We build robot cells to order, each for a single customer. For these cells we need a four-station rotary indexing table that carries work between an operator and the robot.

1. About ten a year, for dry indoor workshops.
2. Four stations, 90 degrees apart. From start signal to work standing still: 4 s at most.
3. Each station takes a flat tray, 606 x 310 x 10 mm, loaded and clamped by hand without tools. Its two inner corners are notched, 15 mm off the width and 30 mm off the depth. It has four 6.1 mm holes in a rectangle of 512 x 76 mm, centred 530 mm from the table's axis. From 20 mm above the table top, work up to 400 mm wide and 300 mm high may overhang the tray to within 230 mm of the axis.
4. Payload 25 kg a station, at 550 mm.
5. In position, each station stands within 0.3 mm at 550 mm radius, without play.
6. The table withstands 400 Nm about its axis.
7. Table top 850 to 1,050 mm above the floor; everything within a circle of 1,700 mm and, leads included, 1,800 mm high. Mass 900 kg at most.
8. Screens at least 300 mm high between stations, and a letter on each station.
9. The cell supplies 400 V three-phase for a drive of 0.55 kW from its inverter, 24 V and Ethernet, and has the safety relay. Without power the table stops, and can then be turned by hand.
10. It reports that it is in position, and which station faces the operator.
11. Three control leads and two network leads for the robot's tool and the cell come from a tray above the table's middle. They need a connection box that bears 300 N at its edge.
12. Below its top, the table closes the cell wall, save for a way for cables. The wall has two upright rows of M8 holes, 1,254 mm apart: four a row, pitch 274 mm, the lowest 48 mm above the floor.
13. It stands on concrete, on M16 anchors.

The designer's answer:

**What has to turn, and how hard**

1. Load case. The top, screens and tooling with four payloads come to about 80 kg m². A quarter turn in 2.8 s with soft ends peaks at 1.35 rad/s², so the top needs 80 × 1.35 = 108 Nm. The brief's 400 Nm is therefore the case for strength.

**Stopping without play**

2. A barrel cam drives the top. The alternative is a motor on a ring gear: 0.1 mm of backlash at 150 mm radius is 0.37 mm of play at the work, where the brief allows none. It would need a separate locking bolt. With the cam, two rollers pinch a straight rib, 41.5 mm wide, during the dwell. The load then runs along the camshaft and can't turn it, so position doesn't depend on the brake.

3. Cam law. Eight rollers of 35 mm stand on a radius of 100 mm; the cam is 136 mm across and 92 mm long. Motion takes 300 degrees of each cam turn, with a steady middle third. A roller crossing the cam's middle then meets the flank at about 35 degrees (atan 42/60). With 180 degrees of motion it would be 49. Flanks that accelerate or brake stay under 45 degrees by estimate.

4. Cam material. We can't grind a track after quenching, so the cam is milled from wear steel that comes at 450 HB. Only its bore and the dwell are ground. In motion the rollers have 0.08 mm a side; this closes to a preload of 0.005 mm before the dwell. Eccentric studs set the preload and take up wear.

5. Drive. In motion, 400 Nm on the top gives at most 400 × 0.42 = 168 Nm at the camshaft. A bought helical-worm gearmotor, 80:1 and 0.55 kW, is rated 170 Nm. Indexing needs at most 108 × 0.42 = 45 Nm plus friction. The 25 mm shaft end, counted as 21 mm under its keyway, sees 93 MPa in torsion at 170 Nm.

6. Output bearing. One crossed-roller bearing, 240 x 300 x 25 mm, takes weight and tilt in little height. Its bore clears the ways to the stud nuts, which reach 116.5 mm from the axis. At 400 Nm a roller takes 4.3 kN in the dwell and, by estimate, up to 6.4 kN on the steepest flank, 51 degrees, where the top coasts; it bears 23 kN static. Eight M10 screws at 25 kN hold wheel to flange with 2.2 kNm by friction; eight M12 hold the top with more.

**A still box above a turning table**

7. The leads arrive over the middle, so the box stands on a fixed post through the indexer. A box on the turning hub would need a slip ring. The post is 52 mm with a 35 mm bore for the sensor leads and trunk cable. With 300 N at the box's corner, 383 mm out, that is 115 Nm, and its weakest section sees 12 of 355 MPa. Since the clamps are worked by hand, nothing electric turns with the top.

**The top and its stations**

8. The top is aluminium 6061, 1,500 x 30 mm. Steel of equal stiffness would be 21 mm thick and about 140 kg heavier, which leaves the table no margin under 900 kg. It would also double the top's inertia. A 25 kg load bends a 600 mm strip of the top by about 0.06 mm. Fifty 20 mm holes perforate each station.

9. Tray location. Side blocks and a rear bar leave the tray 1 mm of play; the pins' noses catch 2 mm. One round pin locates and three diamond pins allow for hole pitch. Two toggle clamps hold it, 1.5 kN each. White pads stop work that is pushed too far; the feet of the outer ones stand in the tray's notches.

10. Screens are welded frames of 40 mm tube, 360 mm high, joined by a hub. Their rails pass 8 mm under the box, and 5.2 mm under the screw heads in its floor.

**A pedestal set back**

11. A 250 mm square column stands 140 mm behind the axis. This leaves the operator foot room in front of the base and keeps the indexer's screws reachable from below. The overhung weight, about 4.5 kN, bends the column by 630 Nm, or 1 MPa. A folded skirt behind the column closes the cell wall up to 17 mm under the top.

**Knowing where it is**

12. A flag on the camshaft marks the dwell for the inverter. Three switches under the top read a code with an odd number of signals for each station, so one false bit names no station.

**Making ten a year**

- Pedestal: flame- and laser-cut plate with sawn tube, welded. It is too large for our mill, so its top is drilled through a jig after welding, and picked shims level the indexer.
- Housing: sand-cast iron. A pattern pays even at ten a year, because one casting gives an oil-tight room, the output bearing's seat and the bores for the camshaft's covers. It has 1 degree of draft, and bosses where screws and post need depth.
- Wheel, flange, covers, camshaft and post: turned; all but the covers are then ground at their seats or seal tracks.
- Top: plasma-cut, then routed and drilled through a jig.
- Sheet parts: laser-cut, bent where needed with one radius of 3 mm, mostly powder-coated.
- Wheel, flange and top are dowelled by reaming each pair together, since two dowels in holes reamed apart may not go in.
- Bought: gearmotor, bearings, rollers, seals, clamps, switches, enclosure and plugs.

**Assembly and service**

1. Weld, drill and paint the pedestal.
2. Hold the cam in the housing, push the shaft through, then fit locknuts, bearings and shimmed covers.
3. Press in the post. Lower the wheel with rollers and bearing; fit retainer and flange.
4. At each dwell, gauge the flange, turn two studs to pinch the rib, lock and cap them. Close the housing and fill it with oil.
5. Bolt the indexer down; add gearmotor, switches and skirt carrier.
6. Lower the top onto its pilot; fit dowels, stops, screens and clamps.
7. Mount the box, lay the leads and hang the skirt.

The studs are reached from above, under their caps, once a back stop and the hub panel behind it are off. The access cover comes out through a window behind it. The trunk cable and sensor leads run through column and post; the motor cable runs in a conduit.

**Check against the brief**

- Yearly number: met, with processes that suit ten. Dry workshops: met; most outer steel is painted, plated or blackened; the pins, post, output flange and camshaft ends are bare and need a film of oil.
- Four stations in 4 s: met by calculation. With 0.6 s ramps the top is locked after 3.3 s.
- Tray and overhang: met. The rear pads stand 222 mm from the axis, their screw heads 224.
- 25 kg a station: met. At 550 mm it gives 135 Nm, or 1.5 MPa in the 600 mm strip, which yields at about 240.
- 0.3 mm at 550 mm: to be tested. The flange is gauged to 0.2 mm at 700 mm, which is 0.16 mm at the work.
- 400 Nm: met by calculation. A roller takes 6.4 of 23 kN, and the drive 168 Nm plus friction, with a peak of 300. A brake drop at full speed is estimated at 340 Nm, to be tested.
- Height of top: met, 940 mm.
- Circle: met; the skirt's flange reaches 826 mm from the axis.
- Overall height: met, about 1,630 mm with coiled leads.
- Mass: met by estimate, 760 kg.
- Screens: met, 360 mm. Letters: each station has a white plate, and the letter is still to be applied.
- Supply, stop and hand turning: met. A spring brake stops the motor, and a hexagon key through its fan cover winds the top against the brake's 2 Nm, in 80 turns a station.
- Signals: met. The flag's 52 degrees lie within the dwell's 60, and each station has its own code.
- Leads: five glands and plugs are there, but 20 terminals can't take all 36 poles of the three control plugs; the poles in use are to be agreed.
- Box: post met. The floor may give 1 mm or more under 300 N, against 5.2 mm over the rails; to be tested.
- Wall: not fully closed. Gaps of 17 mm under the top and up to 20 mm at the floor need brush strips, unless the buyer, still to be asked, allows them. The slots match the two rows, but at 9 mm high they can't follow the full levelling travel and must be made taller. A cable opening 356 mm wide stays low down, largely behind the column.
- Floor: met, but levelling allows only about 2 mm up and 3 mm down.

Weak spots we accept, save for the last:

- A spare wheel, flange or top must be dowelled anew.
- Changing a roller means lifting out the wheel.
- Cam and top each take long machine times.
- The pads' screw heads stand 2.2 mm proud, so tall work may touch steel there. This one stays open: the pads need counterbores that sink the heads.

design.py (build123d, millimetres) builds the pieces and their assembly, and ends with product, the parts list, where each made piece names the folder of its shop programs. Its other words: bodies: what moves as one, the first standing still; joins: how the copies of a body hold; joints: a tree, each at 0 in the pose drawn; stops: copies that meet at the end of a range; loops: pins that close a linkage; couples: gears, screws, belts and cables; followers: pushed along until they touch; cables: drawn only; order: each copy with the way it comes from, and how far; show: about six seconds of the product at work; pushed: stays until it is moved on; carries: the load of its use; yearly: how many are made in a year; spec: the ratings, loads, sizes and flows of such a product; drives: what moves each axis; tools: tool points with their payload; unit: two parts of one bought reducer or screw; tolerances: datums, sizes and fits that matter, by piece. Part 1 of 3:

FILE: design.py
"""Four-station rotary indexing table for a robot cell: a barrel-cam indexer on a welded pedestal turns a partitioned dial."""
import functools
import math

from build123d import *


ON, UNDER = (Align.CENTER, Align.CENTER, Align.MIN), (Align.CENTER, Align.CENTER, Align.MAX)
PITCH = {3: 0.5, 4: 0.7, 5: 0.8, 6: 1, 8: 1.25, 10: 1.5, 12: 1.75, 16: 2, 20: 2.5, 24: 3}
FINE = 1.5  # pitch of the levelling screws, locknuts, oil fittings and glands
CLEAR = {3: 3.4, 4: 4.5, 5: 5.5, 6: 6.6, 8: 9, 10: 11, 12: 13.5}
COUNTERBORE = {5: (10, 5.5), 6: (11, 6.5), 8: (14, 8.5), 10: (18, 10.5)}
SHEET, BEND_R = 3, 3
LEAD_IN = 1
EDGE_BREAK = 0.5  # milled on the edges of plates that a hand meets
# Folded panels and thin covers fit neither tumbler nor mill: their cut edges are brushed by hand to 0.3, and are drawn square
DOWEL_GRIP = 0.02  # the hole that keeps an m6 dowel is reamed so much under size


def grid(xs, ys):
    return [(x, y) for y in ys for x in xs]


def pair(half):
    return (-half, half)


def polar(radius, angle):
    return (radius * math.cos(math.radians(angle)), radius * math.sin(math.radians(angle)))


def bolt_circle(diameter, count, start=0):
    return [polar(diameter / 2, start + 360 * k / count) for k in range(count)]


# Pedestal
BASE_W, BASE_T, BASE_Z, BASE_R, BASE_EDGE = 945, 35, 48, 4, 1.5  # the chamfer is deep enough to clean up a flame-cut edge
COLUMN_Y, COLUMN_W, COLUMN_WALL, COLUMN_R = 140, 250, 10, 25
HOUSING_Z = 685  # the indexer's sole
SEAT_SHIM = (CLEAR[10], 26, 1)  # the welded pedestal doesn't go on the mill, so a shim picked to the gap lies at each screw
TOP_Z, TOP_T, TOP_W, TOP_FRONT, TOP_R = HOUSING_Z - SEAT_SHIM[2], 20, 320, -150, 20
COLUMN_H = TOP_Z - TOP_T - BASE_Z
NOTCH_W, NOTCH_DEPTH = 66, 136
GUSSET_T, GUSSET_X, GUSSET_SNIPE = 12, 87, 8
GUSSET = (320, 422, 50, 32, 25)  # length of the foot, height, flat at the top, height of the toe, radius of both
REAR_GUSSET = (320, 325, 50, 32, 25)
HEAD_GUSSET = (155, 268, 20, 20, 12)
LEVELLERS = grid(pair(435), (COLUMN_Y - 435, COLUMN_Y + 435))
ANCHOR_BUSHES = [(-255, -258), (-430, 294)]
LEVELLER_L, ANCHOR_BUSH_L, LEVELLER_NUT = 55, 42, (24, 36, 12)
DISC_D, DISC_T, DISC_BORE, DISC_RECESS = 70, 10, 18, (25, 2)
DISC_SEAT_Z = DISC_T - DISC_RECESS[1]
DISC_PROFILE = [(DISC_BORE / 2, 0), (DISC_D / 2, 0), (DISC_D / 2, DISC_T, LEAD_IN), (DISC_RECESS[0] / 2, DISC_T, 0.5),
                (DISC_RECESS[0] / 2, DISC_SEAT_Z), (DISC_BORE / 2, DISC_SEAT_Z)]
INLET_AT, INLET_BODY, INLET_SCREWS = (-215, 520), (43, 73, 52), grid(pair(20), pair(41))  # Han 10B surface housing
INLET_ENTRY_Z, EARTH_AT = 26, (-165, 550)  # the earth lug lies on a spot that is kept bare
SIGNAL_INLET_AT, TRUNK_D, TRUNK_HOLE_Z = (0, 520), 12, 60  # the trunk cable runs through column and centre post to the junction box
STAY_L, STAY_W, STAY_H, STAY_Z, STAY_SCREWS = 160, 25, 20, 410, pair(50)
CARRIER_Y = COLUMN_Y + COLUMN_W / 2 + STAY_W
CARRIER_W, CARRIER_T, CARRIER_BOTTOM, CARRIER_SCREWS = 414, 6, 382, pair(120)
LEAD_HOLE_D, LEAD_HOLE_Y = 36, 232
LEAD_D, LEAD_LANES, TRUNK_LANE = 5, [(-10, -3), (-3.5, -9), (3.5, -9), (10, -3)], (0, 7)  # side by side in the centre post
SERVICE_WINDOW, SERVICE_COVER, SERVICE_SCREWS = (250, 140), (300, 150), grid(pair(138), pair(55))  # behind the access cover

# Skirt: the right half; its flange bolts to the cell wall
SKIRT_Y = CARRIER_Y + CARRIER_T
SKIRT_INNER, SKIRT_FOLD, SKIRT_WING, SKIRT_FLANGE = 178, 390, 210, 50
SKIRT_BOTTOM, SKIRT_TOP, SKIRT_STEP = 20, 893, (478, 52)
SKIRT_LINE = [(SKIRT_INNER, SHEET / 2), (SKIRT_FOLD, SHEET / 2), (SKIRT_FOLD + SKIRT_WING, SHEET / 2 + SKIRT_WING),
              (SKIRT_FOLD + SKIRT_WING + SKIRT_FLANGE, SHEET / 2 + SKIRT_WING)]
SKIRT_SLOT, SKIRT_SLOTS = (22, 9), grid([627], [48 + 274 * k for k in range(4)])
SKIRT_SCREWS = grid([192], [396 + 137 * k for k in range(4)])
SKIRT_WINDOW = (100, 490)
COVER_X, STRIP_X, COVER_EDGE, COVER_Z, COVER_H, COVER_T = 208, 331, 376, 604, 548, 1.5
COVER_SCREWS = grid((341, 366), (COVER_Z - 244, COVER_Z, COVER_Z + 244))

# Dial
STATIONS = 4
DIAL_D, DIAL_T, DIAL_Z, DIAL_EDGE = 1500, 30, 940, 1
VENT_D, VENT_EDGE, VENTS = 20, 0.5, grid([40 * k - 180 for k in range(10)], (-408, -459, -528, -595, -649))
RIM_THREAD, RIM_DEPTH = 16, 30  # for lifting eyes
PILOT_D, PILOT_H, DIAL_CIRCLE = 120, 8, 270
DIAL_DOWEL = (12, 45, 17)  # diameter, length, depth in the flange; driven from above once the dial sits on its pilot
WASHER_12, WASHER_16 = (13, 24, 2.5), (17, 30, 3)  # ISO 7089
DIAL_SCREWS, DIAL_DOWELS = bolt_circle(DIAL_CIRCLE, 8, 22.5), bolt_circle(DIAL_CIRCLE, 2)
CODE_SPOTS, TARGET_H = grid((-32, 0, 32), [250]), 7.5  # three switches read solid hexagon heads under the dial
CODES = [(0, 1, 2), (0,), (1,), (2,)]  # those damped at each station: an odd number, so a lost or false bit names no station
TARGETS = [tuple(Vector(CODE_SPOTS[bit]).rotate(Axis.Z, -360 * k / STATIONS))[:2] for k, code in enumerate(CODES) for bit in code]

# Partitions, each along its own x, and the hub between them
TUBE, TUBE_WALL, TUBE_R = 40, 2, 4
WALL_R, WALL_H, RAIL_R = 730, 360, 130
FOOT_L, FOOT_W, FOOT_T, FOOT_R = 64, 100, 12, 714
FOOT_SCREWS = grid(pair(19), pair(35))
PANEL_R, PANEL_GAP, POST_GAP = 243, 4, 12
POST_TABS, RAIL_TABS, TAB_L = (66, 255), (357, 592), 54
CLEAT_R, CLEAT, CLEAT_SCREW_Z, CLEAT_SCREWS = (349, 582), (76, 48, 34), 29, pair(26)  # brackets: width, height, foot
HUB_HALF, HUB_WING_R, HUB_Z = 172, 308, (3, 309)
HUB_SCREWS = grid([287], (22, 157, 292))
HUB_COVER_T, HUB_COVER_R, HUB_COVER_HOLE, RAIL_SCREW_R = 6, 236, 96, 190
WING_T = (SHEET + SHEET) / 2
HUB_LINE = [(-(HUB_WING_R - WING_T) / math.sqrt(2), -(HUB_WING_R + WING_T) / math.sqrt(2)),
            (-(HUB_HALF - SHEET / 2 - WING_T * math.sqrt(2)), -(HUB_HALF - SHEET / 2))]
HUB_LINE += [(-x, y) for x, y in reversed(HUB_LINE)]
LABEL_W, LABEL_T, LABEL_Z, LABEL_SCREWS = 53, 2, 278, pair(21)

# Tooling of a station that faces -y
FOOT_HOLE_Y = -22  # from a bracket's back to the screws in its foot
BACK_STOP, BACK_STOP_Y, BACK_STOP_SCREWS = (296, 245, 33), -213, pair(125)
PAD_W, PAD_H, PAD_T, PAD_EDGE, PAD_SCREWS = 54, 66, 6, 8, pair(16)
PAD_SCREW_Z = 65
UPPER_PADS, LOWER_PAD = grid(pair(121), [237]), (-40, PAD_SCREW_Z)  # on the back stop: x and z of the screws
SPACER_L = 40  # the upper pads screw into spacers, by which the hub backs the stop against a knock
PAD_BRACKET, PAD_BRACKET_AT = (PAD_W, 73, 34), grid(pair(321), [-364])
STOP_BAR, STOP_BAR_Y, STOP_BAR_SCREWS = (108, 16, 12), -366, pair(46)

# Toggle clamp and its tooling, x toward the work
CLAMP_X, CLAMP_Y = 352, -530
CLAMP_OPEN = 40  # the grip then stands 26 off the post, and the arm leans back at 110 degrees, where its weight keeps it open
CLAMP_SCREWS = grid((-24, 8), pair(19))
ARM_PIVOT, HANDLE_PIVOT, ARM_PIN, HANDLE_PIN = (-13, 45), (0, 12), (-0.8, 45), (0, 61)  # shut, the arm's pin is past centre
CLAMP_SEAT_Z, GRIP_Z, GRIP_L, GRIP_D, GRIP_DEPTH = 33, 118, 56, 17, 40
CROSS_BAR, CROSS_BAR_X, CROSS_BAR_SCREWS, SPINDLES = (16, 125, 14), 67, pair(10), pair(53)
BLOCK, BLOCK_X, BLOCK_SCREWS, BLOCK_LEAD = (16, 105, 20), 40, pair(38), 2  # the blocks guide the work before it meets the pins
PINS, PIN_D, PIN_DEPTH, PIN_H, PIN_NOSE = grid([96], pair(38)), 6, 14, 14, 8

# Cam and followers
FOLLOWERS, FOLLOWER_R, ROLLER_D, ROLLER_H, STUD_D, STUD_L, STUD_THREAD = 8, 100, 35, 18, 16, 32.5, 17
COLLAR_D, COLLAR_L, ECCENTRIC = 20, 14, 1  # turning a stud moves its roller along the circle: this sets the preload and takes up wear
CAM_Y, CAM_Z = 96, 768
CAM_D, CAM_L, CAM_HUB_D, CAM_HUB_L, CAM_BORE = 136, 92, 70, 96, 45  # so long that one follower is in before the last is out
CAM_KEY = (14, 9, 70, 5.5, 3.8)  # DIN 6885: width, height, length, depth in the shaft and in the hub
MOTION, STEADY = 300, 1 / 3  # cam degrees of the index, and its share at steady speed; flanks that speed up or brake stay under 45 degrees
DWELL = 360 - MOTION
ROOT_R, ROOT_FILLET = 45, 5
DWELL_PRELOAD = 0.005  # a side: through the whole dwell two rollers pinch the rib
TRACK_PLAY, TRACK_BLEND = 0.08, 20  # a side, so that a lone roller turns on one flank of the milled track; cam degrees in which the preload passes into it
# A roller presses it with 1.4 kN (450 MPa) in an index, and with 5 kN (850 MPa) when the brake drops

# Output: crossed-roller bearing RB 24025, lip seals 250 x 280 x 15 and 52 x 72 x 8
RING_BORE, RING_D, RING_H, RING_Z = 240, 300, 25, 844
RING_SEAT_D = 300.02  # H7
RING_NIP = 0.1  # the retainer's shim is picked so much thinner than the measured gap, so that the screws press the split outer ring shut
WHEEL_NIP = 0.05  # the wheel's top is faced so much under the measured inner ring: the screws nip the ring, and then draw wheel and flange face to face
WHEEL_Z, WHEEL_D, WHEEL_BORE = 838, 252, 90
WHEEL_H = RING_Z + RING_H - WHEEL_Z - WHEEL_NIP
WHEEL_SCREWS, WHEEL_THREAD, WHEEL_DOWELS = bolt_circle(150, 8), 17, bolt_circle(136, 2, 67.5)
STUD_ANGLES = [360 * (k + 0.5) / FOLLOWERS for k in range(FOLLOWERS)]
STUD_HOLES, STUD_NUT, STUD_SEAT_Z = [polar(FOLLOWER_R - ECCENTRIC, a) for a in STUD_ANGLES], (STUD_D, 24, 8), 17
STUD_WAY_D, STUD_CAP_H = 35, 8  # a socket reaches each stud's nut through dial and flange, under a sealing cap
FLANGE_Z, FLANGE_D, FLANGE_T, FLANGE_HUB_D = RING_Z + RING_H, 296, 18, 250
FLANGE_H = DIAL_Z - DIAL_T - FLANGE_Z
OUTER_SEAL, INNER_SEAL = (FLANGE_HUB_D, 280, 15), (52, 72, 8)
RETAINER_D, RETAINER_H, RETAINER_SPIGOT, RETAINER_LIP, SHIM_T = 340, 20, 3, (262, 3), 0.5
RETAINER_SCREWS = bolt_circle(320, 12, 15)
WHEEL_PROFILE = [(WHEEL_BORE / 2, 0, 0.5), (WHEEL_D / 2, 0, 0.5), (WHEEL_D / 2, RING_Z - WHEEL_Z, 0.5), (RING_BORE / 2, RING_Z - WHEEL_Z),
                 (RING_BORE / 2, WHEEL_H, LEAD_IN), (WHEEL_BORE / 2, WHEEL_H, LEAD_IN)]
PILOT_PLAY = 0.1  # off both of the flange's pilots, which centre wheel and dial for their dowels
FLANGE_SPIGOT_D, FLANGE_SPIGOT_H, FLANGE_BORE = WHEEL_BORE - PILOT_PLAY, 6, 60
FLANGE_PROFILE = [(FLANGE_BORE / 2, -FLANGE_SPIGOT_H, 0.5), (FLANGE_SPIGOT_D / 2, -FLANGE_SPIGOT_H, LEAD_IN), (FLANGE_SPIGOT_D / 2, 0),
                  (FLANGE_HUB_D / 2, 0, LEAD_IN), (FLANGE_HUB_D / 2, FLANGE_H - FLANGE_T), (FLANGE_D / 2, FLANGE_H - FLANGE_T, 0.5),
                  (FLANGE_D / 2, FLANGE_H, 0.5), ((PILOT_D - PILOT_PLAY) / 2, FLANGE_H), ((PILOT_D - PILOT_PLAY) / 2, FLANGE_H + PILOT_H, LEAD_IN),
                  (INNER_SEAL[1] / 2, FLANGE_H + PILOT_H, LEAD_IN), (INNER_SEAL[1] / 2, FLANGE_H - 2), (FLANGE_BORE / 2, FLANGE_H - 2)]

# Housing, with z = 0 on its sole
HOUSING_HALF, HOUSING_REAR, HOUSING_CORNER, DRAFT = 155, 198, 20, 1
HOUSING_H = FLANGE_Z + RETAINER_SPIGOT - SHIM_T - RING_NIP - HOUSING_Z
FLOOR_T, CEILING, ROOF_T, THROAT_D = 11, 147, 16, 284
THROAT_DEPTH = HOUSING_H - CEILING + 2
ROOM_R, ROOM_HALF, ROOM_STEP_Y, ROOM_REAR, ROOM_FILLET = 138, 121, 30, 176, 6
POST_BOSS, FOOT_BOSS = (70, 45), (40, 37)
HOUSING_SCREWS, HOUSING_THREAD = grid(pair(112), [-66]) + grid(pair(142), [160]), 22  # the M10 heads stay 9 off the column, clear of its weld of 7
HOUSING_DOWELS, HOUSING_DOWEL_H = grid(pair(142), [135]), 18  # one round dowel and one diamond pin, since housing and top plate are reamed apart
HOUSING_PIN = (9.9, 2.5, 7.5)  # the diamond: diameter, width of its lands, width across the relief
SHAFT_H = CAM_Z - HOUSING_Z
SEAT_X, SEAT_D = 150, 124
WINDOW, HATCH, HATCH_T, HATCH_THREAD = (190, 90), (238, 134), 8, 13
GASKET_T, GASKET_SQUEEZED = 1.5, 1.2
HATCH_SCREWS = grid((-108, -36, 36, 108), pair(56)) + grid(pair(108), [0])
DRAIN_AT, BREATHER_AT, PLUG_THREAD, PLUG_SEAT_D = (10, 19), (95, 164), 12, 24
SIGHT_AT, SIGHT_THREAD, SIGHT_SEAT_D = (8, 60), 20, 34  # the ISO 220 oil stands at this height, a third up the cam
FILLER_AT = (8, 112)
GREASE_X, GREASE_THREAD, GREASE_SEAT_D = 169, 6, 14  # a nipple feeds the groove in the output bearing's outer ring

# Camshaft in tapered roller bearings 32007, lip seals 32 x 52 x 7, locknuts KM9
TAPER, SHAFT_SEAL = (35, 62, 18), (32, 52, 7)  # the cones pass clear over the seals' tracks
SEAL_LEAD = (29.2, 4)  # DIN 3760: small diameter and length of the lead-in
CONE_SEAT_D, CUP_SEAT_D = 35.03, 61.96  # n6 and P7
CONE_X, NECK_D, THREAD_X, RELIEF = 121, 40, (46, 66), (42.5, 3)
END_D, DRIVE_END, FLAG_END, FLAG_FLAT = 24.98, (-287, -172), (181, 186.5), 10
DRIVE_KEY, DRIVE_KEY_X = (8, 7, 80, 4, 3.3), -228
TAB_SLOT, TAB_WASHER_T, LOCKNUT = (8, 19.5, 74), 1.25, (65, 10)
END_THREAD = 28
CAP_D, CAP_T, CAP_SPIGOT_D, CAP_BORE, CAP_SCREWS = 120, 12, 80, 36, bolt_circle(100, 6)
CAP_SPIGOT_L = SEAT_X + SHIM_T - CONE_X
CAP_GROOVE, CAP_SEAL_Z = (75.2, 4, -10), 2  # for an O-ring 75 x 3: diameter, width, middle
CAP_PROFILE = [(CUP_SEAT_D / 2, -CAP_SPIGOT_L, LEAD_IN), (CAP_SPIGOT_D / 2 - 0.02, -CAP_SPIGOT_L, LEAD_IN), (CAP_SPIGOT_D / 2 - 0.02, 0),
               (CAP_D / 2, 0, 0.5), (CAP_D / 2, CAP_T, LEAD_IN), (CAP_BORE / 2, CAP_T, 0.5), (CAP_BORE / 2, CAP_SEAL_Z),
               (SHAFT_SEAL[1] / 2, CAP_SEAL_Z), (SHAFT_SEAL[1] / 2, TAPER[2] - CAP_SPIGOT_L, 0.5), (CUP_SEAT_D / 2, TAPER[2] - CAP_SPIGOT_L)]
END_WASHER, WEDGE_WASHER = (40, 5), (10.7, 21, 2.5)
FLAG_T, FLAG_R, FLAG_LOBE_R = 6, 30, 45
FLAG_ANGLE = DWELL - 8  # the ramp of 0.6 s takes 32 degrees: begun at the lobe's edge, it ends 6 past the middle, with 20 of lobe left
SWITCH_L, SWITCH_GAP, SWITCH_BRACKET_SCREWS, SWITCH_SCREW_Z = 60, 1.5, pair(16), 24.5
DWELL_BRACKET, DWELL_HOLES, DWELL_BRACKET_Z = (50, 34, 40), [FLAG_END[0] + FLAG_T / 2 - TOP_W / 2], TOP_Z - TOP_T / 2 + SWITCH_SCREW_Z
STATION_BRACKET, STATION_HOLES, STATION_BRACKET_Z = (96, 34, 56), [(x, y - CARRIER_Y) for x, y in CODE_SPOTS], 872

# Gearmotor: helical stage 2.5:1, worm stage 32:1
MOTOR_X, MOTOR_RISE, MOTOR_FACE, MOTOR_L, FAN_COVER_D = -232, 8, 165, 316, 145
HELICAL_RATIO, WORM_RATIO, WORM_DROP, REDUCER_W = 2.5, 32, 50, 120
FITTING_AT = (-88, -58, 194)
HAND_KEY, KEY_HOLE_D = 5, 9  # a hexagon key through the fan cover slips the brake and winds the dial back without power
WINDING_LEAD, BRAKE_LEAD = (-30, 166), (-61, -22)  # where they leave the terminal box
ARM_T, ARM_EYE, ARM_BUSH, ARM_SCREWS = 6, (115, TOP_Z - TOP_T / 2 - CAM_Z), (28, 12), bolt_circle(92, 4, 45)
ARM_EYE_D = ARM_BUSH[0] - 0.08  # bored, for a press fit

# Centre post and junction box
POST_D, POST_BORE, POST_SEAT_D, POST_TOP_L = INNER_SEAL[0], 35, 50, 48
POST_FOOT_D = 50.07  # u6, pressed oil-tight into the housing
BOX_Z, BOX_TURN, BOX, BOX_WALL = 1308, 25, (528, 556, 162), 2
POST_L = BOX_Z - 2 - HOUSING_Z
HOLDER_D, HOLDER_T, HOLDER_HUB_D, HOLDER_H, HOLDER_SCREWS = 150, 12, 76, POST_TOP_L + 2, bolt_circle(120, 4, 45)
HOLDER_SCREW_Z = 24
HOLDER_PROFILE = [(POST_SEAT_D / 2, 0, LEAD_IN), (HOLDER_HUB_D / 2, 0, LEAD_IN), (HOLDER_HUB_D / 2, HOLDER_H - HOLDER_T),
                  (HOLDER_D / 2, HOLDER_H - HOLDER_T, 0.5), (HOLDER_D / 2, HOLDER_H, 0.5), (POST_SEAT_D / 2, HOLDER_H, 0.5)]
FLOOR_PLATE, FLOOR_SCREWS = (380, 400, 5), grid(pair(175), pair(185))  # it stiffens the box's thin floor over the holder
LID, LID_GAP = (488, 516, 22), 6
LID_SCREWS = grid([-253], pair(160)) + grid([0], pair(267))
GLANDS = [(-225, 90, 25), (-170, 90, 25), (-115, 90, 25), (60, 90, 16), (110, 90, 16)]  # x, z and thread in the rear wall
PLATE, PLATE_Z, PLATE_HOLE, PLATE_SCREWS = (440, 460, 2), 16, 150, grid(pair(205), pair(215))
DIN_Y, DIN_L, DIN_SCREWS, TERMINALS_X, MODULE_X = 140, 400, pair(185), -110, 85
BOARD, BOARD_Y, BOARD_SCREWS, STANDOFF_H = (100, 60, 1.6), -150, grid(pair(45), pair(25)), 10
BOARD_PLUGS = {"supply": (-25, -21), "out": (20, -21), "dwell": (-30, 21), "bit 0": (-10, 21), "bit 1": (10, 21), "bit 2": (30, 21)}

# Where the stations, partitions and clamps stand on the dial
STATION_FRAMES = [Rot(0, 0, 360 * k / STATIONS) for k in range(STATIONS)]
WALL_FRAMES = [frame * Rot(0, 0, -135) for frame in STATION_FRAMES]
CLAMP_FRAMES = [frame * Location((side * CLAMP_X, CLAMP_Y, 0), (0, 0, 90 + 90 * side)) for frame in STATION_FRAMES for side in (-1, 1)]
CLEAT_FRAMES = [frame * Location((r, SHEET / 2, 0), (0, 0, 180)) for frame in WALL_FRAMES for r in CLEAT_R]
BACK_STOP_FRAMES = [frame * Pos(0, BACK_STOP_Y) for frame in STATION_FRAMES]
PAD_BRACKET_FRAMES = [frame * Pos(x, y) for frame in STATION_FRAMES for x, y in PAD_BRACKET_AT]
FOOT_FRAMES = [frame * Pos(FOOT_R, 0) for frame in WALL_FRAMES]


def spread(frames, points, z=0):
    """The points of a pattern, in each of the frames."""
    return [frame * Pos(x, y, z) for frame in frames for x, y in points]


def pin_places():
    """One round pin locates a station's work; its diamond pins are relieved toward that one."""
    rounds, diamonds = [], []
    for k in range(STATIONS):
        first, *others = [place.position for place in spread(CLAMP_FRAMES[2 * k:2 * k + 2], PINS)]
        rounds.append(Pos(first))
        diamonds += [Plane(spot, first - spot, (0, 0, 1)).location for spot in others]
    return rounds, diamonds


ROUND_PINS, DIAMOND_PINS = pin_places()
BRACKET_SCREWS = (spread(CLEAT_FRAMES, grid(pair(16), [FOOT_HOLE_Y])) + spread(BACK_STOP_FRAMES, grid(BACK_STOP_SCREWS, [FOOT_HOLE_Y]))
                  + spread(PAD_BRACKET_FRAMES, grid(pair(16), [FOOT_HOLE_Y])))
DIAL_THREADS = {  # thread: depth, places
    8: (20, spread(FOOT_FRAMES, FOOT_SCREWS)),
    6: (16, BRACKET_SCREWS),
    5: (16, spread(CLAMP_FRAMES, CLAMP_SCREWS) + spread(CLAMP_FRAMES, grid([BLOCK_X], BLOCK_SCREWS))
        + spread(STATION_FRAMES, grid(STOP_BAR_SCREWS, [STOP_BAR_Y])))}


# Features. A hole starts at each current location and goes along its -z.
def facing(origin, normal):
    """A place whose z is the normal; on an upright face its y points up."""
    normal = Vector(normal)
    return Plane(origin, x_dir=(1, 0, 0) if abs(normal.Z) > 0.9 else Vector(0, 0, 1).cross(normal), z_dir=normal).location


def hole(d, depth):
    Cylinder(d / 2, depth, align=UNDER, mode=Mode.SUBTRACT)


def tap_drill(d, pitch=None):
    return round(d - (pitch or PITCH[d]) + 0.01, 1)


def drilled_depth(d, depth, pitch=None):
    return depth + 3 * (pitch or PITCH[d])


def tapped(d, depth, pitch=None):
    """A blind thread, drilled three pitches deeper."""
    hole(d, depth)
    hole(tap_drill(d, pitch), drilled_depth(d, depth, pitch))


def counterbored(d, depth):
    hole(CLEAR[d], depth)
    hole(*COUNTERBORE[d])


def lead_in(d, size=LEAD_IN):
    Cone(d / 2, d / 2 + size, size, align=UNDER, mode=Mode.SUBTRACT)


def eased(points):
    """An outline in which each corner (a, b, size) is chamfered."""
    out = []
    for before, point, after in zip(points[-1:] + points, points, points[1:] + points[:1]):
        if len(point) == 2:
            out.append(point)
            continue
        corner = Vector(point[:2])
        out += [tuple(corner + (Vector(other[:2]) - corner).normalized() * point[2])[:2] for other in (before, after)]
    return out


def outline(points, plane=Plane.XZ):
    with BuildSketch(plane) as sketch:
        with BuildLine():
            Polyline(*eased(points), close=True)
        make_face()
    return sketch.sketch


def folded(line, plane):
    """The section of a sheet that is bent along a line through its middle."""
    with BuildSketch(plane) as sketch:
        with BuildLine():
            FilletPolyline(*line, radius=BEND_R + SHEET / 2)
        trace(line_width=SHEET)
    return sketch.sketch


def hexagon(across_flats, z=0):
    with BuildSketch(Plane.XY.offset(z)) as sketch:
        RegularPolygon(across_flats / 2, 6, major_radius=False)
    return sketch.sketch


def rim_edges(plate):
    """The outlines of a plate's underside and top."""
    faces = plate.faces().filter_by(Axis.Z).sort_by(Axis.Z)
    return [edge for face in (faces[0], faces[-1]) for edge in face.outer_wire().edges()]


def flat_ring(bore, outside, thickness, holes=(), hole_d=0):
    with BuildPart() as part:
        with BuildSketch():
            Circle(outside / 2)
            Circle(bore / 2, mode=Mode.SUBTRACT)
            if holes:
                with Locations(*holes):
                    Circle(hole_d / 2, mode=Mode.SUBTRACT)
        extrude(amount=thickness)
    return part.part


# Pedestal
def make_base_plate():
    with BuildPart() as part:
        with BuildSketch():
            with Locations((0, COLUMN_Y)):
                RectangleRounded(BASE_W, BASE_W, BASE_R)
            with Locations(*LEVELLERS, *ANCHOR_BUSHES):
                Circle(24 / 2, mode=Mode.SUBTRACT)
        extrude(amount=BASE_T)
        chamfer(rim_edges(part), BASE_EDGE)
        with Locations((*INLET_AT, BASE_T), (*SIGNAL_INLET_AT, BASE_T)), Locations(*INLET_SCREWS):
            tapped(5, 14)
        with Locations((*EARTH_AT, BASE_T)):
            tapped(6, 14)
    return part.part


def make_foot_disc():
    with BuildPart() as part:
        revolve(outline(DISC_PROFILE), Axis.Z)
    return part.part


TRUNK_FACE = facing((0, COLUMN_W / 2, TRUNK_HOLE_Z), (0, 1, 0))


def make_column():
    with BuildPart() as part:
        with BuildSketch():
            RectangleRounded(COLUMN_W, COLUMN_W, COLUMN_R)
            RectangleRounded(COLUMN_W - 2 * COLUMN_WALL, COLUMN_W - 2 * COLUMN_WALL, COLUMN_R - COLUMN_WALL, mode=Mode.SUBTRACT)
        extrude(amount=COLUMN_H)
        with BuildSketch(Plane.XZ):  # the notch opens the column to the centre post's bore
            with Locations((0, COLUMN_H)):
                SlotOverall(2 * NOTCH_DEPTH, NOTCH_W, rotation=90)
        extrude(amount=COLUMN_W, mode=Mode.SUBTRACT)
        with Locations(TRUNK_FACE):
            hole(LEAD_HOLE_D, COLUMN_WALL)
    return part.part


def free_side(point):
    """Whether a point of a gusset's outline lies off its two welded sides and the corner between them."""
    return min(point.X, point.Y) > GUSSET_SNIPE - 1


def gusset(length, height, flat, toe, radius, edge=0):
    with BuildPart() as part:
        extrude(outline([(0, 0, GUSSET_SNIPE), (length, 0), (length, toe), (flat, height), (0, height)], Plane.XY), GUSSET_T)
        fillet([e for e in part.edges().filter_by(Axis.Z) if min(e.center().X, e.center().Y) > 1], radius)
        if edge:
            chamfer([e for e in rim_edges(part) if free_side(e.center())], edge)
    return part.part


def make_gusset():
    return gusset(*GUSSET, EDGE_BREAK)


def make_rear_gusset():
    return gusset(*REAR_GUSSET, EDGE_BREAK)


def make_head_gusset():
    return gusset(*HEAD_GUSSET)


TOP_EDGE_HOLES = ([(10, 22, facing((-TOP_W / 2, CAM_Y + ARM_EYE[0], TOP_T / 2), (-1, 0, 0)))]
                  + [(6, 14, facing((TOP_W / 2, CAM_Y + y, TOP_T / 2), (1, 0, 0))) for y in SWITCH_BRACKET_SCREWS]
                  + [(8, 17, facing((x, CARRIER_Y, TOP_T / 2), (0, 1, 0))) for x in CARRIER_SCREWS])


def make_top_plate():
    with BuildPart() as part:
        with BuildSketch():
            with Locations((0, (TOP_FRONT + CARRIER_Y) / 2)):
                RectangleRounded(TOP_W, CARRIER_Y - TOP_FRONT, TOP_R)
        extrude(amount=TOP_T)
        chamfer(rim_edges(part), EDGE_BREAK)
        for d, places in ((LEAD_HOLE_D, [(0, 0), (0, LEAD_HOLE_Y)]), (CLEAR[10], HOUSING_SCREWS)):
            with Locations((0, 0, TOP_T)), Locations(*places):
                hole(d, TOP_T)
        with Locations((0, 0, TOP_T)), Locations(*HOUSING_DOWELS):
            hole(10, TOP_T)
        for d, depth, place in TOP_EDGE_HOLES:
            with Locations(place):
                tapped(d, depth)
    return part.part


def make_seat_shim():
    return flat_ring(*SEAT_SHIM)


def make_carrier_stay():
    with BuildPart() as part:
        Box(STAY_L, STAY_H, STAY_W, align=UNDER)
        with Locations(*grid(STAY_SCREWS, [0])):
            tapped(8, 17)
    return part.part


CARRIER_BOLTS = grid(CARRIER_SCREWS, [TOP_Z - TOP_T / 2]) + grid(STAY_SCREWS, [STAY_Z])
SKIRT_THREADS = [(side * x, z) for side in (-1, 1) for x, z in SKIRT_SCREWS]
CARRIER_THREADS = SKIRT_THREADS + grid(SWITCH_BRACKET_SCREWS, [STATION_BRACKET_Z - SWITCH_SCREW_Z]) + [(x, CAM_Z + z) for x, z in SERVICE_SCREWS]


def make_skirt_carrier():
    with BuildPart() as part:
        with BuildSketch():
            with Locations((0, (CARRIER_BOTTOM + SKIRT_TOP) / 2)):
                RectangleRounded(CARRIER_W, SKIRT_TOP - CARRIER_BOTTOM, 4)
            with Locations((0, CAM_Z)):
                RectangleRounded(*SERVICE_WINDOW, 8, mode=Mode.SUBTRACT)
            for d, places in ((6, CARRIER_THREADS), (CLEAR[8], CARRIER_BOLTS)):
                with Locations(*places):
                    Circle(d / 2, mode=Mode.SUBTRACT)
        extrude(amount=CARRIER_T)
        chamfer(rim_edges(part), EDGE_BREAK)
    return part.part


def make_service_cover():
    with BuildPart() as part:
        with BuildSketch():
            RectangleRounded(*SERVICE_COVER, 6)
            with Locations(*SERVICE_SCREWS):
                Circle(CLEAR[6] / 2, mode=Mode.SUBTRACT)
        extrude(amount=COVER_T)
    return part.part


def make_right_skirt():
    step_x, step_z = SKIRT_STEP
    with BuildPart() as part:
        extrude(folded(SKIRT_LINE, Plane.XY.offset(SKIRT_BOTTOM)), SKIRT_TOP - SKIRT_BOTTOM, dir=(0, 0, 1))
        with Locations(Location((step_x, step_x - SKIRT_FOLD, 0), (0, 0, 45))):  # it steps over the base plate
            Box(BASE_W, BASE_W, step_z, align=(Align.MAX, Align.CENTER, Align.MIN), mode=Mode.SUBTRACT)
        with BuildSketch(Plane.XZ):
            with Locations(*SKIRT_SLOTS):
                SlotOverall(*SKIRT_SLOT)
            with Locations(((COVER_X + STRIP_X) / 2, COVER_Z)):
                RectangleRounded(*SKIRT_WINDOW, 8)
            with Locations(*SKIRT_SCREWS, *COVER_SCREWS):
                Circle(CLEAR[6] / 2)
        extrude(amount=-2 * SKIRT_WING, mode=Mode.SUBTRACT)
    return part.part


def make_left_skirt():
    with BuildPart() as part:
        add(make_right_skirt())
        mirror(about=Plane.YZ, mode=Mode.REPLACE)
    return part.part


def skirt_sheet(inner_x, thickness, edge=0):
    with BuildPart() as part:
        with BuildSketch():
            with Locations(((inner_x + COVER_EDGE) / 2, COVER_Z)):
                RectangleRounded(COVER_EDGE - inner_x, COVER_H, 2)
            with Locations(*COVER_SCREWS):
                Circle(CLEAR[6] / 2, mode=Mode.SUBTRACT)
        extrude(amount=thickness / 2, both=True)
        if edge:
            chamfer(rim_edges(part), edge)
    return part.part


def make_skirt_cover():
    return skirt_sheet(COVER_X, COVER_T)


def make_cover_strip():
    return skirt_sheet(STRIP_X, SHEET, EDGE_BREAK)


# Indexer
def housing_plan(half, rear, z):
    """Round in front, square round the cam."""
    with BuildSketch(Plane.XY.offset(z)) as sketch:
        with BuildLine():
            ThreePointArc((-half, 0), (0, -half), (half, 0))
            FilletPolyline((half, 0), (half, rear), (-half, rear), (-half, 0), radius=HOUSING_CORNER + half - HOUSING_HALF)
        make_face()
    return sketch.sketch


def housing_body(rear, sole, top):
    """The outside as cast, drafted both ways from the parting at the ceiling."""
    slope = math.tan(math.radians(DRAFT))
    with BuildPart() as part:
        for z in (sole, CEILING + ROOF_T):
            lean = abs(z - CEILING) * slope
            loft([housing_plan(HOUSING_HALF, rear, CEILING), housing_plan(HOUSING_HALF - lean, rear - lean, z)], ruled=True)
        with Locations((0, 0, CEILING)):
            Cone(RETAINER_D / 2 + 1, RETAINER_D / 2 + 1 - (top - CEILING) * slope, top - CEILING, align=ON)
    return part.part


def housing_room():
    """The oil room, as the core leaves it."""
    with BuildPart() as part:
        with BuildSketch(Plane.XY.offset(FLOOR_T)):
            with BuildLine():
                ThreePointArc((-ROOM_R, 0), (0, -ROOM_R), (ROOM_R, 0))
                side = [(ROOM_R, 0), (ROOM_R, ROOM_STEP_Y), (ROOM_HALF, ROOM_STEP_Y + ROOM_R - ROOM_HALF), (ROOM_HALF, ROOM_REAR)]
                FilletPolyline(*side, *[(-x, y) for x, y in reversed(side)], radius=2 * ROOM_FILLET)
            make_face()
        extrude(amount=CEILING - FLOOR_T, dir=(0, 0, 1))
        fillet(part.edges().group_by(Axis.Z)[0], ROOM_FILLET)
        Cylinder(POST_BOSS[0] / 2, POST_BOSS[1], align=ON, mode=Mode.SUBTRACT)
        fillet([e for e in part.edges().filter_by(GeomType.CIRCLE).group_by(Axis.Z)[0] if e.radius < POST_BOSS[0]], ROOM_FILLET)
        with Locations(*HOUSING_SCREWS[:2]):
            Cylinder(FOOT_BOSS[0] / 2, FOOT_BOSS[1], align=ON, mode=Mode.SUBTRACT)
    return part.part


SEAT_FACES = [facing((side * SEAT_X, CAM_Y, SHAFT_H), (side, 0, 0)) for side in (-1, 1)]
HATCH_FACE = facing((0, HOUSING_REAR, SHAFT_H), (0, 1, 0))
DRAIN_FACE, SIGHT_FACE, FILLER_FACE = (facing((SEAT_X, *spot), (1, 0, 0)) for spot in (DRAIN_AT, SIGHT_AT, FILLER_AT))
GREASE_FACE = facing((GREASE_X, 0, RING_Z + RING_H / 2 - HOUSING_Z), (1, 0, 0))
BREATHER_FACE = Pos(*BREATHER_AT, CEILING + ROOF_T - 1.5)
REAR_STOCK = 5


def make_housing():
    with BuildPart() as part:
        add(housing_body(HOUSING_REAR + REAR_STOCK, 0, HOUSING_H))
        split(bisect_by=Plane.XZ.offset(-HOUSING_REAR), keep=Keep.TOP)
        add(housing_room(), mode=Mode.SUBTRACT)
        with Locations((0, 0, HOUSING_H)):
            hole(THROAT_D, THROAT_DEPTH)
            hole(RING_SEAT_D, HOUSING_H + HOUSING_Z - RING_Z)
            lead_in(RING_SEAT_D)
            with Locations(*RETAINER_SCREWS):
                tapped(8, 19)
        with Locations(*SEAT_FACES):
            Cylinder(SEAT_D / 2, 10, align=ON, mode=Mode.SUBTRACT)
            hole(CAP_SPIGOT_D, SEAT_X - ROOM_HALF + 10)
            lead_in(CAP_SPIGOT_D)
            with Locations(*CAP_SCREWS):
                tapped(6, 16)
        for faces, seat_d, d in (((DRAIN_FACE, BREATHER_FACE), PLUG_SEAT_D, PLUG_THREAD), ((SIGHT_FACE, FILLER_FACE), SIGHT_SEAT_D, SIGHT_THREAD),
                                 ((GREASE_FACE,), GREASE_SEAT_D, GREASE_THREAD)):
            with Locations(*faces):
                Cylinder(seat_d / 2, 10, align=ON, mode=Mode.SUBTRACT)
                hole(d, 20)
        with BuildSketch(Plane(HATCH_FACE)):
            RectangleRounded(*WINDOW, 14)
        extrude(amount=ROOM_REAR - HOUSING_REAR - 6, mode=Mode.SUBTRACT)
        with Locations(HATCH_FACE), Locations(*HATCH_SCREWS):
            tapped(6, HATCH_THREAD)
        with Locations(Rot(180, 0, 0)):
            hole(POST_SEAT_D, POST_BOSS[1])
        with Locations(*[facing((x, y, 0), (0, 0, -1)) for x, y in HOUSING_SCREWS]):
            tapped(10, HOUSING_THREAD)
        with Locations(*[facing((x, y, 0), (0, 0, -1)) for x, y in HOUSING_DOWELS]):
            hole(10 - DOWEL_GRIP, 14)
    return part.part


def make_access_cover():
    with BuildPart() as part:
        with BuildSketch():
            RectangleRounded(*HATCH, 10)
            with Locations(*HATCH_SCREWS):
                Circle(CLEAR[6] / 2, mode=Mode.SUBTRACT)
        extrude(amount=HATCH_T)
    return part.part


def make_cover_gasket():
    with BuildPart() as part:
        with BuildSketch():
            RectangleRounded(*HATCH, 10)
            RectangleRounded(*WINDOW, 14, mode=Mode.SUBTRACT)
            with Locations(*HATCH_SCREWS):
                Circle(CLEAR[6] / 2, mode=Mode.SUBTRACT)
        extrude(amount=GASKET_T)
    return part.part


def make_bearing_cover():
    groove_d, groove_w, groove_z = CAP_GROOVE
    with BuildPart() as part:
        revolve(outline(CAP_PROFILE), Axis.Z)
        with BuildSketch(Plane.XZ):
            with Locations((groove_d / 2, groove_z)):
                Rectangle(10, groove_w, align=(Align.MIN, Align.CENTER))
        revolve(axis=Axis.Z, mode=Mode.SUBTRACT)
        with Locations((0, 0, CAP_T)), Locations(*CAP_SCREWS):
            counterbored(6, CAP_T)
    return part.part


def make_cover_shim():
    return flat_ring(CAP_SPIGOT_D + 0.5, CAP_D, SHIM_T, CAP_SCREWS, CLEAR[6])


def shaft_half(shoulder, end):
    """Radius and distance from the cam's middle, from the cam's seat to one end."""
    seat, relief_d, relief_w = CAM_BORE / 2, *RELIEF
    track_r, track_x = SHAFT_SEAL[0] / 2, CONE_X + TAPER[2] + 2
    return [(seat - 0.01, THREAD_X[0] - relief_w), (relief_d / 2, THREAD_X[0] - relief_w), (relief_d / 2, THREAD_X[0]), (seat, THREAD_X[0]),
            (seat, THREAD_X[1], LEAD_IN), (NECK_D / 2, THREAD_X[1]), (NECK_D / 2, CONE_X), (CONE_SEAT_D / 2, CONE_X),
            (CONE_SEAT_D / 2, track_x, 0.5), (track_r, track_x), (track_r, shoulder - SEAL_LEAD[1]), (SEAL_LEAD[0] / 2, shoulder),
            (END_D / 2, shoulder), (END_D / 2, end, 0.5), (0, end)]


SHAFT_HALVES = {1: shaft_half(*FLAG_END), -1: shaft_half(-DRIVE_END[1], -DRIVE_END[0])}


def make_camshaft():
    profile = [(-p[1], p[0], *p[2:]) for p in reversed(SHAFT_HALVES[-1])] + [(p[1], p[0], *p[2:]) for p in SHAFT_HALVES[1]]
    slot_w, slot_floor, slot_end = TAB_SLOT
    with BuildPart() as part:
        revolve(outline(profile), Axis.X)
        for (width, _, length, depth, _), x, d in ((CAM_KEY, 0, CAM_BORE), (DRIVE_KEY, DRIVE_KEY_X, round(END_D))):
            with BuildSketch(Plane.XY.offset(d / 2 - depth)):
                with Locations((x, 0)):
                    SlotOverall(length, width)
            extrude(amount=depth, mode=Mode.SUBTRACT)
        with BuildSketch(Plane.XY.offset(slot_floor)):  # for the tabs of the lock washers
            with Locations(*grid(pair((THREAD_X[0] - slot_w / 2 + slot_end) / 2), [0])):
                SlotOverall(slot_end - THREAD_X[0] + slot_w / 2, slot_w)
        extrude(amount=5, mode=Mode.SUBTRACT)
        with Locations((FLAG_END[0], 0, FLAG_FLAT)):
            Box(10, END_D, 5, align=(Align.MIN, Align.CENTER, Align.MIN), mode=Mode.SUBTRACT)
        with Locations(facing((FLAG_END[1], 0, 0), (1, 0, 0)), facing((DRIVE_END[0], 0, 0), (-1, 0, 0))):
            tapped(10, END_THREAD)
    return part.part


def modified_sine(t):
    """Travel and speed of the modified-sine law, for a unit stroke in unit time."""
    if not 0 < t < 1:
        return float(t >= 1), 0.0
    if t > 0.5:
        travel, speed = modified_sine(1 - t)
        return 1 - travel, speed
    k = 4 + math.pi
    if t < 1 / 8:
        return (math.pi * t - math.sin(4 * math.pi * t) / 4) / k, math.pi * (1 - math.cos(4 * math.pi * t)) / k
    a = math.pi * (1 + 4 * t) / 3
    return (2 + math.pi * t - 9 / 4 * math.sin(a)) / k, math.pi * (1 - 3 * math.cos(a)) / k


def index_law(t):
    """The modified sine, parted in its middle by a stretch at steady speed."""
    ramps, top = 1 - STEADY, modified_sine(0.5)[1]
    steady = min(max(t - ramps / 2, 0), STEADY)
    travel, speed = modified_sine((t - steady) / ramps)
    stroke = ramps + STEADY * top
    return (ramps * travel + steady * top) / stroke, speed / stroke


def dial_angle(cam):
    """The dial's angle, and its speed over the cam's, at a cam angle counted from the middle of the dwell."""
    turns, rest = divmod(cam, 360)
    travel, speed = index_law((rest - DWELL / 2) / MOTION)
    return 360 / STATIONS * (turns + travel), speed * 360 / STATIONS / MOTION


def flank(start, cam, side, radius):
    """A point ROOT_FILLET off one flank at that radius, and the way to the flank, for the follower that dwells at angle start."""
    angle, rate = dial_angle(cam)
    a = math.radians(start + angle)
    x, y = -FOLLOWER_R * math.sin(a), FOLLOWER_R * math.cos(a) - CAM_Y
    play = (TRACK_PLAY + DWELL_PRELOAD) * modified_sine((abs(cam) - DWELL / 2) / TRACK_BLEND)[0] - DWELL_PRELOAD
    reach, height = ROLLER_D / 2 + play - ROOT_FILLET, radius
    for _ in range(12):  # the roller touches square to its way over the cam
        way = Vector(height - FOLLOWER_R * rate * math.sin(a), FOLLOWER_R * rate * math.cos(a), 0).normalized() * side
        height = math.sqrt(radius ** 2 - (y + reach * way.Y) ** 2)
    return (Vector(x, y, height) + way * reach).rotate(Axis.X, -cam), way.rotate(Axis.X, -cam)


def radial(point):
    return Vector(0, point.Y, point.Z).normalized()


def track_section(start, cam):
    """Flank, fillet, root, fillet, flank and lid of the track: five points make a spline, three an arc."""
    walls, fillets = [], []
    for side in (-1, 1):
        rows = [flank(start, cam, side, ROOT_R + ROOT_FILLET * k) for k in range(1, 6)]
        walls.append([point + way * ROOT_FILLET for point, way in rows])
        point, way = rows[0]
        fillets.append([walls[-1][0], point + (way - radial(point)).normalized() * ROOT_FILLET, point - radial(point) * ROOT_FILLET])
    chord = [fillets[0][2] + (fillets[1][2] - fillets[0][2]) * (k / 4) for k in range(5)]
    root = [Vector(point.X, 0, 0) + radial(point) * ROOT_R for point in chord]
    top = (walls[0][-1] + walls[1][-1]) / 2
    return [walls[0][::-1], fillets[0], root, fillets[1][::-1], walls[1], [walls[1][-1], top + radial(top) * ROOT_FILLET, walls[0][-1]]]


@functools.cache
def track_span(start):
    """The cam angles between which that follower is in the cam."""
    inside = [cam for cam in range(-260, 261, 2) if abs(start + dial_angle(cam)[0]) < 40
              and min(abs(point.X) for row in track_section(start, cam) for point in row) < CAM_L / 2 + 1]
    return inside[0] - 2, inside[-1] + 2


def track(start):
    first, last = track_span(start)
    steps = round((last - first) / 4)
    wires = [Wire([Edge.make_three_point_arc(*row) if len(row) == 3 else Edge.make_spline(row, parameters=list(range(5)))
                   for row in track_section(start, first + (last - first) * k / steps)]) for k in range(steps + 1)]
    skin = Shell.make_loft(wires)
    rims = Wire.combine([e for e in skin.edges() if sum(e in f.edges() for f in skin.faces()) == 1])
    ends = [face for rim in rims for face in Shell.make_loft([rim, Vertex(rim.center(CenterOf.MASS))], ruled=True).faces()]
    return Solid(Shell([*skin.faces(), *ends])).fix()


DWELL_ANGLES = pair(180 / FOLLOWERS)
CAM_PROFILE = [(-CAM_HUB_L / 2, CAM_BORE / 2, LEAD_IN), (-CAM_HUB_L / 2, CAM_HUB_D / 2, 0.5), (-CAM_L / 2, CAM_HUB_D / 2), (-CAM_L / 2, CAM_D / 2)]
CAM_PROFILE += [(-p[0], *p[1:]) for p in reversed(CAM_PROFILE)]


def make_cam():
    with BuildPart() as part:
        revolve(outline(CAM_PROFILE), Axis.X)
        for start in DWELL_ANGLES:
            add(track(start), mode=Mode.SUBTRACT)
        Box(CAM_HUB_L, CAM_KEY[0], CAM_BORE / 2 + CAM_KEY[4], align=ON, mode=Mode.SUBTRACT)
    return part.part

def make_follower_wheel():
    with BuildPart() as part:
        revolve(outline(WHEEL_PROFILE), Axis.Z)
        with Locations((0, 0, WHEEL_H)):
            with Locations(*STUD_HOLES):
                hole(COLLAR_D, WHEEL_H)
                hole(STUD_WAY_D, WHEEL_H - STUD_SEAT_Z)
            with Locations(*WHEEL_SCREWS):  # blind, so that no oil climbs the threads
                tapped(10, WHEEL_THREAD)
            with Locations(*WHEEL_DOWELS):
                hole(10 - DOWEL_GRIP, 16)
    return part.part


def make_output_flange():
    with BuildPart() as part:
        revolve(outline(FLANGE_PROFILE), Axis.Z)
        with Locations((0, 0, FLANGE_H)):
            with Locations(*WHEEL_SCREWS):
                counterbored(10, FLANGE_H)
            with Locations(*WHEEL_DOWELS):
                hole(10, FLANGE_H)
            with Locations(*STUD_HOLES):
                hole(STUD_WAY_D, FLANGE_H)
                lead_in(STUD_WAY_D)
            with Locations(*DIAL_SCREWS):
                hole(12, FLANGE_T)
            with Locations(*DIAL_DOWELS):
                hole(12 - DOWEL_GRIP, FLANGE_T)
    return part.part


def make_bearing_retainer():
    lip_d, lip_t = RETAINER_LIP
    with BuildPart() as part:
        revolve(outline([(OUTER_SEAL[1] / 2, 0, LEAD_IN), (RING_D / 2 - 0.03, 0, LEAD_IN), (RING_D / 2 - 0.03, RETAINER_SPIGOT),
                         (RETAINER_D / 2, RETAINER_SPIGOT), (RETAINER_D / 2, RETAINER_H), (lip_d / 2, RETAINER_H),
                         (lip_d / 2, RETAINER_H - lip_t), (OUTER_SEAL[1] / 2, RETAINER_H - lip_t)]), Axis.Z)
        with Locations((0, 0, RETAINER_H)), Locations(*RETAINER_SCREWS):
            counterbored(8, RETAINER_H)
    return part.part


def make_retainer_shim():
    return flat_ring(RING_D + 1, RETAINER_D, SHIM_T, RETAINER_SCREWS, CLEAR[8])


POST_PROFILE = [(POST_BORE / 2, 0, LEAD_IN), (POST_FOOT_D / 2, 0, LEAD_IN), (POST_FOOT_D / 2, POST_BOSS[1]), (POST_D / 2, POST_BOSS[1]),
                (POST_D / 2, POST_L - POST_TOP_L), (POST_SEAT_D / 2 - 0.02, POST_L - POST_TOP_L), (POST_SEAT_D / 2 - 0.02, POST_L, LEAD_IN),
                (POST_BORE / 2, POST_L, LEAD_IN)]


def make_centre_post():
    with BuildPart() as part:
        revolve(outline(POST_PROFILE), Axis.Z)
    return part.part


HOLDER_SCREW_FACES = [facing((*polar(HOLDER_HUB_D / 2, a), HOLDER_SCREW_Z), (*polar(1, a), 0)) for a in (0, -90)]


def make_box_holder():
    with BuildPart() as part:
        revolve(outline(HOLDER_PROFILE), Axis.Z)
        with Locations((0, 0, HOLDER_H)), Locations(*HOLDER_SCREWS):
            hole(8, HOLDER_T)
        with Locations(*HOLDER_SCREW_FACES):
            hole(8, HOLDER_HUB_D / 2)
    return part.part


def make_dwell_flag():
    with BuildPart() as part:
        with BuildSketch():
            Circle(FLAG_LOBE_R)
            Polygon((0, 0), polar(2 * FLAG_LOBE_R, -90 - FLAG_ANGLE / 2), polar(2 * FLAG_LOBE_R, -90 + FLAG_ANGLE / 2), align=None, mode=Mode.INTERSECT)
            Circle(FLAG_R)
            Circle(round(END_D) / 2 + 0.1, mode=Mode.SUBTRACT)
            with Locations((0, FLAG_FLAT + 0.1)):
                Rectangle(END_D, 5, align=(Align.CENTER, Align.MIN))
        extrude(amount=FLAG_T)
    return part.part


def make_end_washer():
    return flat_ring(CLEAR[10], *END_WASHER)


def make_torque_arm():
    with BuildPart() as part:
        with BuildSketch():
            eye, big, small = Vector(ARM_EYE), 58, 26
            turn = math.degrees(math.acos((big - small) / eye.length))
            ways = [eye.normalized().rotate(Axis.Z, side * turn) for side in (1, -1)]
            with BuildLine():
                ThreePointArc(ways[0] * big, eye.normalized() * -big, ways[1] * big)
                ThreePointArc(eye + ways[0] * small, eye + eye.normalized() * small, eye + ways[1] * small)
                for way in ways:
                    Line(way * big, eye + way * small)
            make_face()
            Circle(30, mode=Mode.SUBTRACT)
            with Locations(ARM_EYE):
                Circle(ARM_EYE_D / 2, mode=Mode.SUBTRACT)
        extrude(amount=ARM_T)
        with Locations((0, 0, ARM_T)), Locations(*ARM_SCREWS):
            hole(CLEAR[6], ARM_T)
            lead_in(CLEAR[6], 3.5)  # countersunk for ISO 10642
    return part.part


def angle_line(size):
    _, height, foot = size
    return [(-foot, SHEET / 2), (-SHEET / 2, SHEET / 2), (-SHEET / 2, height)]


def angle_bracket(size, foot_holes, foot_d, back_holes, back_d):
    """Its back stands on y = 0, its foot points to -y."""
    with BuildPart() as part:
        extrude(folded(angle_line(size), Plane.YZ), size[0] / 2, both=True)
        with Locations((0, 0, SHEET)), Locations(*foot_holes):
            hole(foot_d, SHEET)
        with Locations(facing((0, -SHEET, 0), (0, -1, 0))), Locations(*back_holes):
            hole(back_d, SHEET)
    return part.part


def make_dwell_bracket():
    return angle_bracket(DWELL_BRACKET, [(0, -y) for y in DWELL_HOLES], 12.5, grid(SWITCH_BRACKET_SCREWS, [SWITCH_SCREW_Z]), CLEAR[6])


def make_station_bracket():
    return angle_bracket(STATION_BRACKET, STATION_HOLES, 12.5, grid(SWITCH_BRACKET_SCREWS, [SWITCH_SCREW_Z]), CLEAR[6])


# Dial, with z = 0 on its top, and what stands on it
RIM_FACES = [frame * facing((DIAL_D / 2, 0, -DIAL_T / 2), (1, 0, 0)) for frame in WALL_FRAMES]
TARGET_FACES = [facing((x, y, -DIAL_T), (0, 0, -1)) for x, y in TARGETS]
VENT_UNDERSIDES = [place * Rot(180, 0, 0) for place in spread(STATION_FRAMES, VENTS, -DIAL_T)]
TARGET_DEPTH, DIAL_WAY_D = 19, STUD_WAY_D + 3


def make_dial():
    with BuildPart() as part:
        with BuildSketch():
            Circle(DIAL_D / 2)
            Circle(PILOT_D / 2, mode=Mode.SUBTRACT)
        extrude(amount=-DIAL_T)
        chamfer(part.edges().filter_by(GeomType.CIRCLE), DIAL_EDGE)
        with Locations(*spread(STATION_FRAMES, VENTS)):
            hole(VENT_D, DIAL_T)
            lead_in(VENT_D, VENT_EDGE)
        with Locations(*VENT_UNDERSIDES):
            lead_in(VENT_D, VENT_EDGE)
        with Locations(*STUD_HOLES):
            hole(DIAL_WAY_D, DIAL_T)
            lead_in(DIAL_WAY_D, EDGE_BREAK)
        with Locations(*DIAL_SCREWS):
            hole(CLEAR[12], DIAL_T)
        with Locations(*DIAL_DOWELS):
            hole(DIAL_DOWEL[0], DIAL_T)
            lead_in(DIAL_DOWEL[0], VENT_EDGE)
        for d, (depth, places) in DIAL_THREADS.items():
            with Locations(*places):
                tapped(d, depth)
        with Locations(*spread(CLAMP_FRAMES, PINS)):
            hole(PIN_D - DOWEL_GRIP, PIN_DEPTH)
        with Locations(*RIM_FACES):
            tapped(RIM_THREAD, RIM_DEPTH)
            lead_in(RIM_THREAD, EDGE_BREAK)
        with Locations(*TARGET_FACES):
            tapped(12, TARGET_DEPTH)
    return part.part


def mitred_tube(length):
    """Along z from 0; its +x side is the long one."""
    with BuildPart() as part:
        with BuildSketch():
            RectangleRounded(TUBE, TUBE, TUBE_R)
            RectangleRounded(TUBE - 2 * TUBE_WALL, TUBE - 2 * TUBE_WALL, TUBE_R - TUBE_WALL, mode=Mode.SUBTRACT)
        extrude(amount=length + TUBE)
        split(bisect_by=Plane((0, 0, length - TUBE / 2), z_dir=(1, 0, -1)), keep=Keep.TOP)
    return part.part


def make_partition_post():
    return mitred_tube(WALL_H - FOOT_T)


RAIL_ACCESS_D = 12
RAIL_SCREW_FACE = facing((TUBE / 2, 0, RAIL_SCREW_R - RAIL_R), (1, 0, 0))


def make_partition_rail():
    with BuildPart() as part:
        add(mitred_tube(WALL_R - RAIL_R))
        with Locations(RAIL_SCREW_FACE):
            hole(CLEAR[6], TUBE)
            hole(RAIL_ACCESS_D, TUBE_WALL)  # the screw's head passes through the upper wall
    return part.part


def make_partition_foot():
    with BuildPart() as part:
        with BuildSketch():
            RectangleRounded(FOOT_L, FOOT_W, 3)
            with Locations(*FOOT_SCREWS):
                Circle(CLEAR[8] / 2, mode=Mode.SUBTRACT)
        extrude(amount=FOOT_T)
    return part.part


PANEL_SCREWS = [(r + x, CLEAT_SCREW_Z) for r in CLEAT_R for x in CLEAT_SCREWS]


def make_partition_panel():
    right, top = WALL_R - TUBE - POST_GAP, WALL_H - TUBE - PANEL_GAP
    with BuildPart() as part:
        with BuildSketch():
            Polygon((PANEL_R, PANEL_GAP), (right, PANEL_GAP), (right, top), (PANEL_R, top), align=None)
            with Locations(*grid([right], POST_TABS)):  # the tabs are welded to the frame
                Rectangle(2 * POST_GAP, TAB_L)
            with Locations(*grid(RAIL_TABS, [top])):
                Rectangle(TAB_L, 2 * PANEL_GAP)
            with Locations(*PANEL_SCREWS, *HUB_SCREWS):
                Circle(CLEAR[6] / 2, mode=Mode.SUBTRACT)
        extrude(amount=SHEET / 2, both=True)
    return part.part


def make_panel_bracket():
    return angle_bracket(CLEAT, grid(pair(16), [FOOT_HOLE_Y]), CLEAR[6], grid(CLEAT_SCREWS, [CLEAT_SCREW_Z]), CLEAR[6])


LABEL_FACE = facing((0, -HUB_HALF, LABEL_Z), (0, -1, 0))


def make_hub_panel():
    with BuildPart() as part:
        extrude(folded(HUB_LINE, Plane.XY.offset(HUB_Z[0])), HUB_Z[1] - HUB_Z[0], dir=(0, 0, 1))
        with Locations(*[frame * facing((r, 10, z), (0, 1, 0)) for frame in WALL_FRAMES[:2] for r, z in HUB_SCREWS]):
            hole(7.5, 20)
        with Locations(LABEL_FACE), Locations(*grid(LABEL_SCREWS, [0])):
            hole(3, SHEET)
    return part.part


HUB_COVER_THREADS = bolt_circle(2 * RAIL_SCREW_R, STATIONS, 45)


def make_hub_cover():
    with BuildPart() as part:
        with BuildSketch():
            Rectangle(2 * HUB_HALF, 2 * HUB_HALF)
            Rectangle(2 * HUB_COVER_R, 2 * HUB_COVER_R, rotation=45, mode=Mode.INTERSECT)
            Circle(HUB_COVER_HOLE / 2, mode=Mode.SUBTRACT)
            with Locations(*HUB_COVER_THREADS):
                Circle(6 / 2, mode=Mode.SUBTRACT)
        extrude(amount=HUB_COVER_T)
    return part.part


def make_letter_plate():
    with BuildPart() as part:
        with BuildSketch():
            RectangleRounded(LABEL_W, LABEL_W, 1)
            with Locations(*grid(LABEL_SCREWS, [0])):
                Circle(CLEAR[3] / 2, mode=Mode.SUBTRACT)
        extrude(amount=LABEL_T)
    return part.part


def make_back_stop():
    pad_holes = [(x + offset, z) for x, z in (*UPPER_PADS, LOWER_PAD) for offset in PAD_SCREWS]
    return angle_bracket(BACK_STOP, grid(BACK_STOP_SCREWS, [FOOT_HOLE_Y]), CLEAR[6], pad_holes, CLEAR[4])


def make_pad_bracket():
    return angle_bracket(PAD_BRACKET, grid(pair(16), [FOOT_HOLE_Y]), CLEAR[6], grid(PAD_SCREWS, [PAD_SCREW_Z]), CLEAR[4])
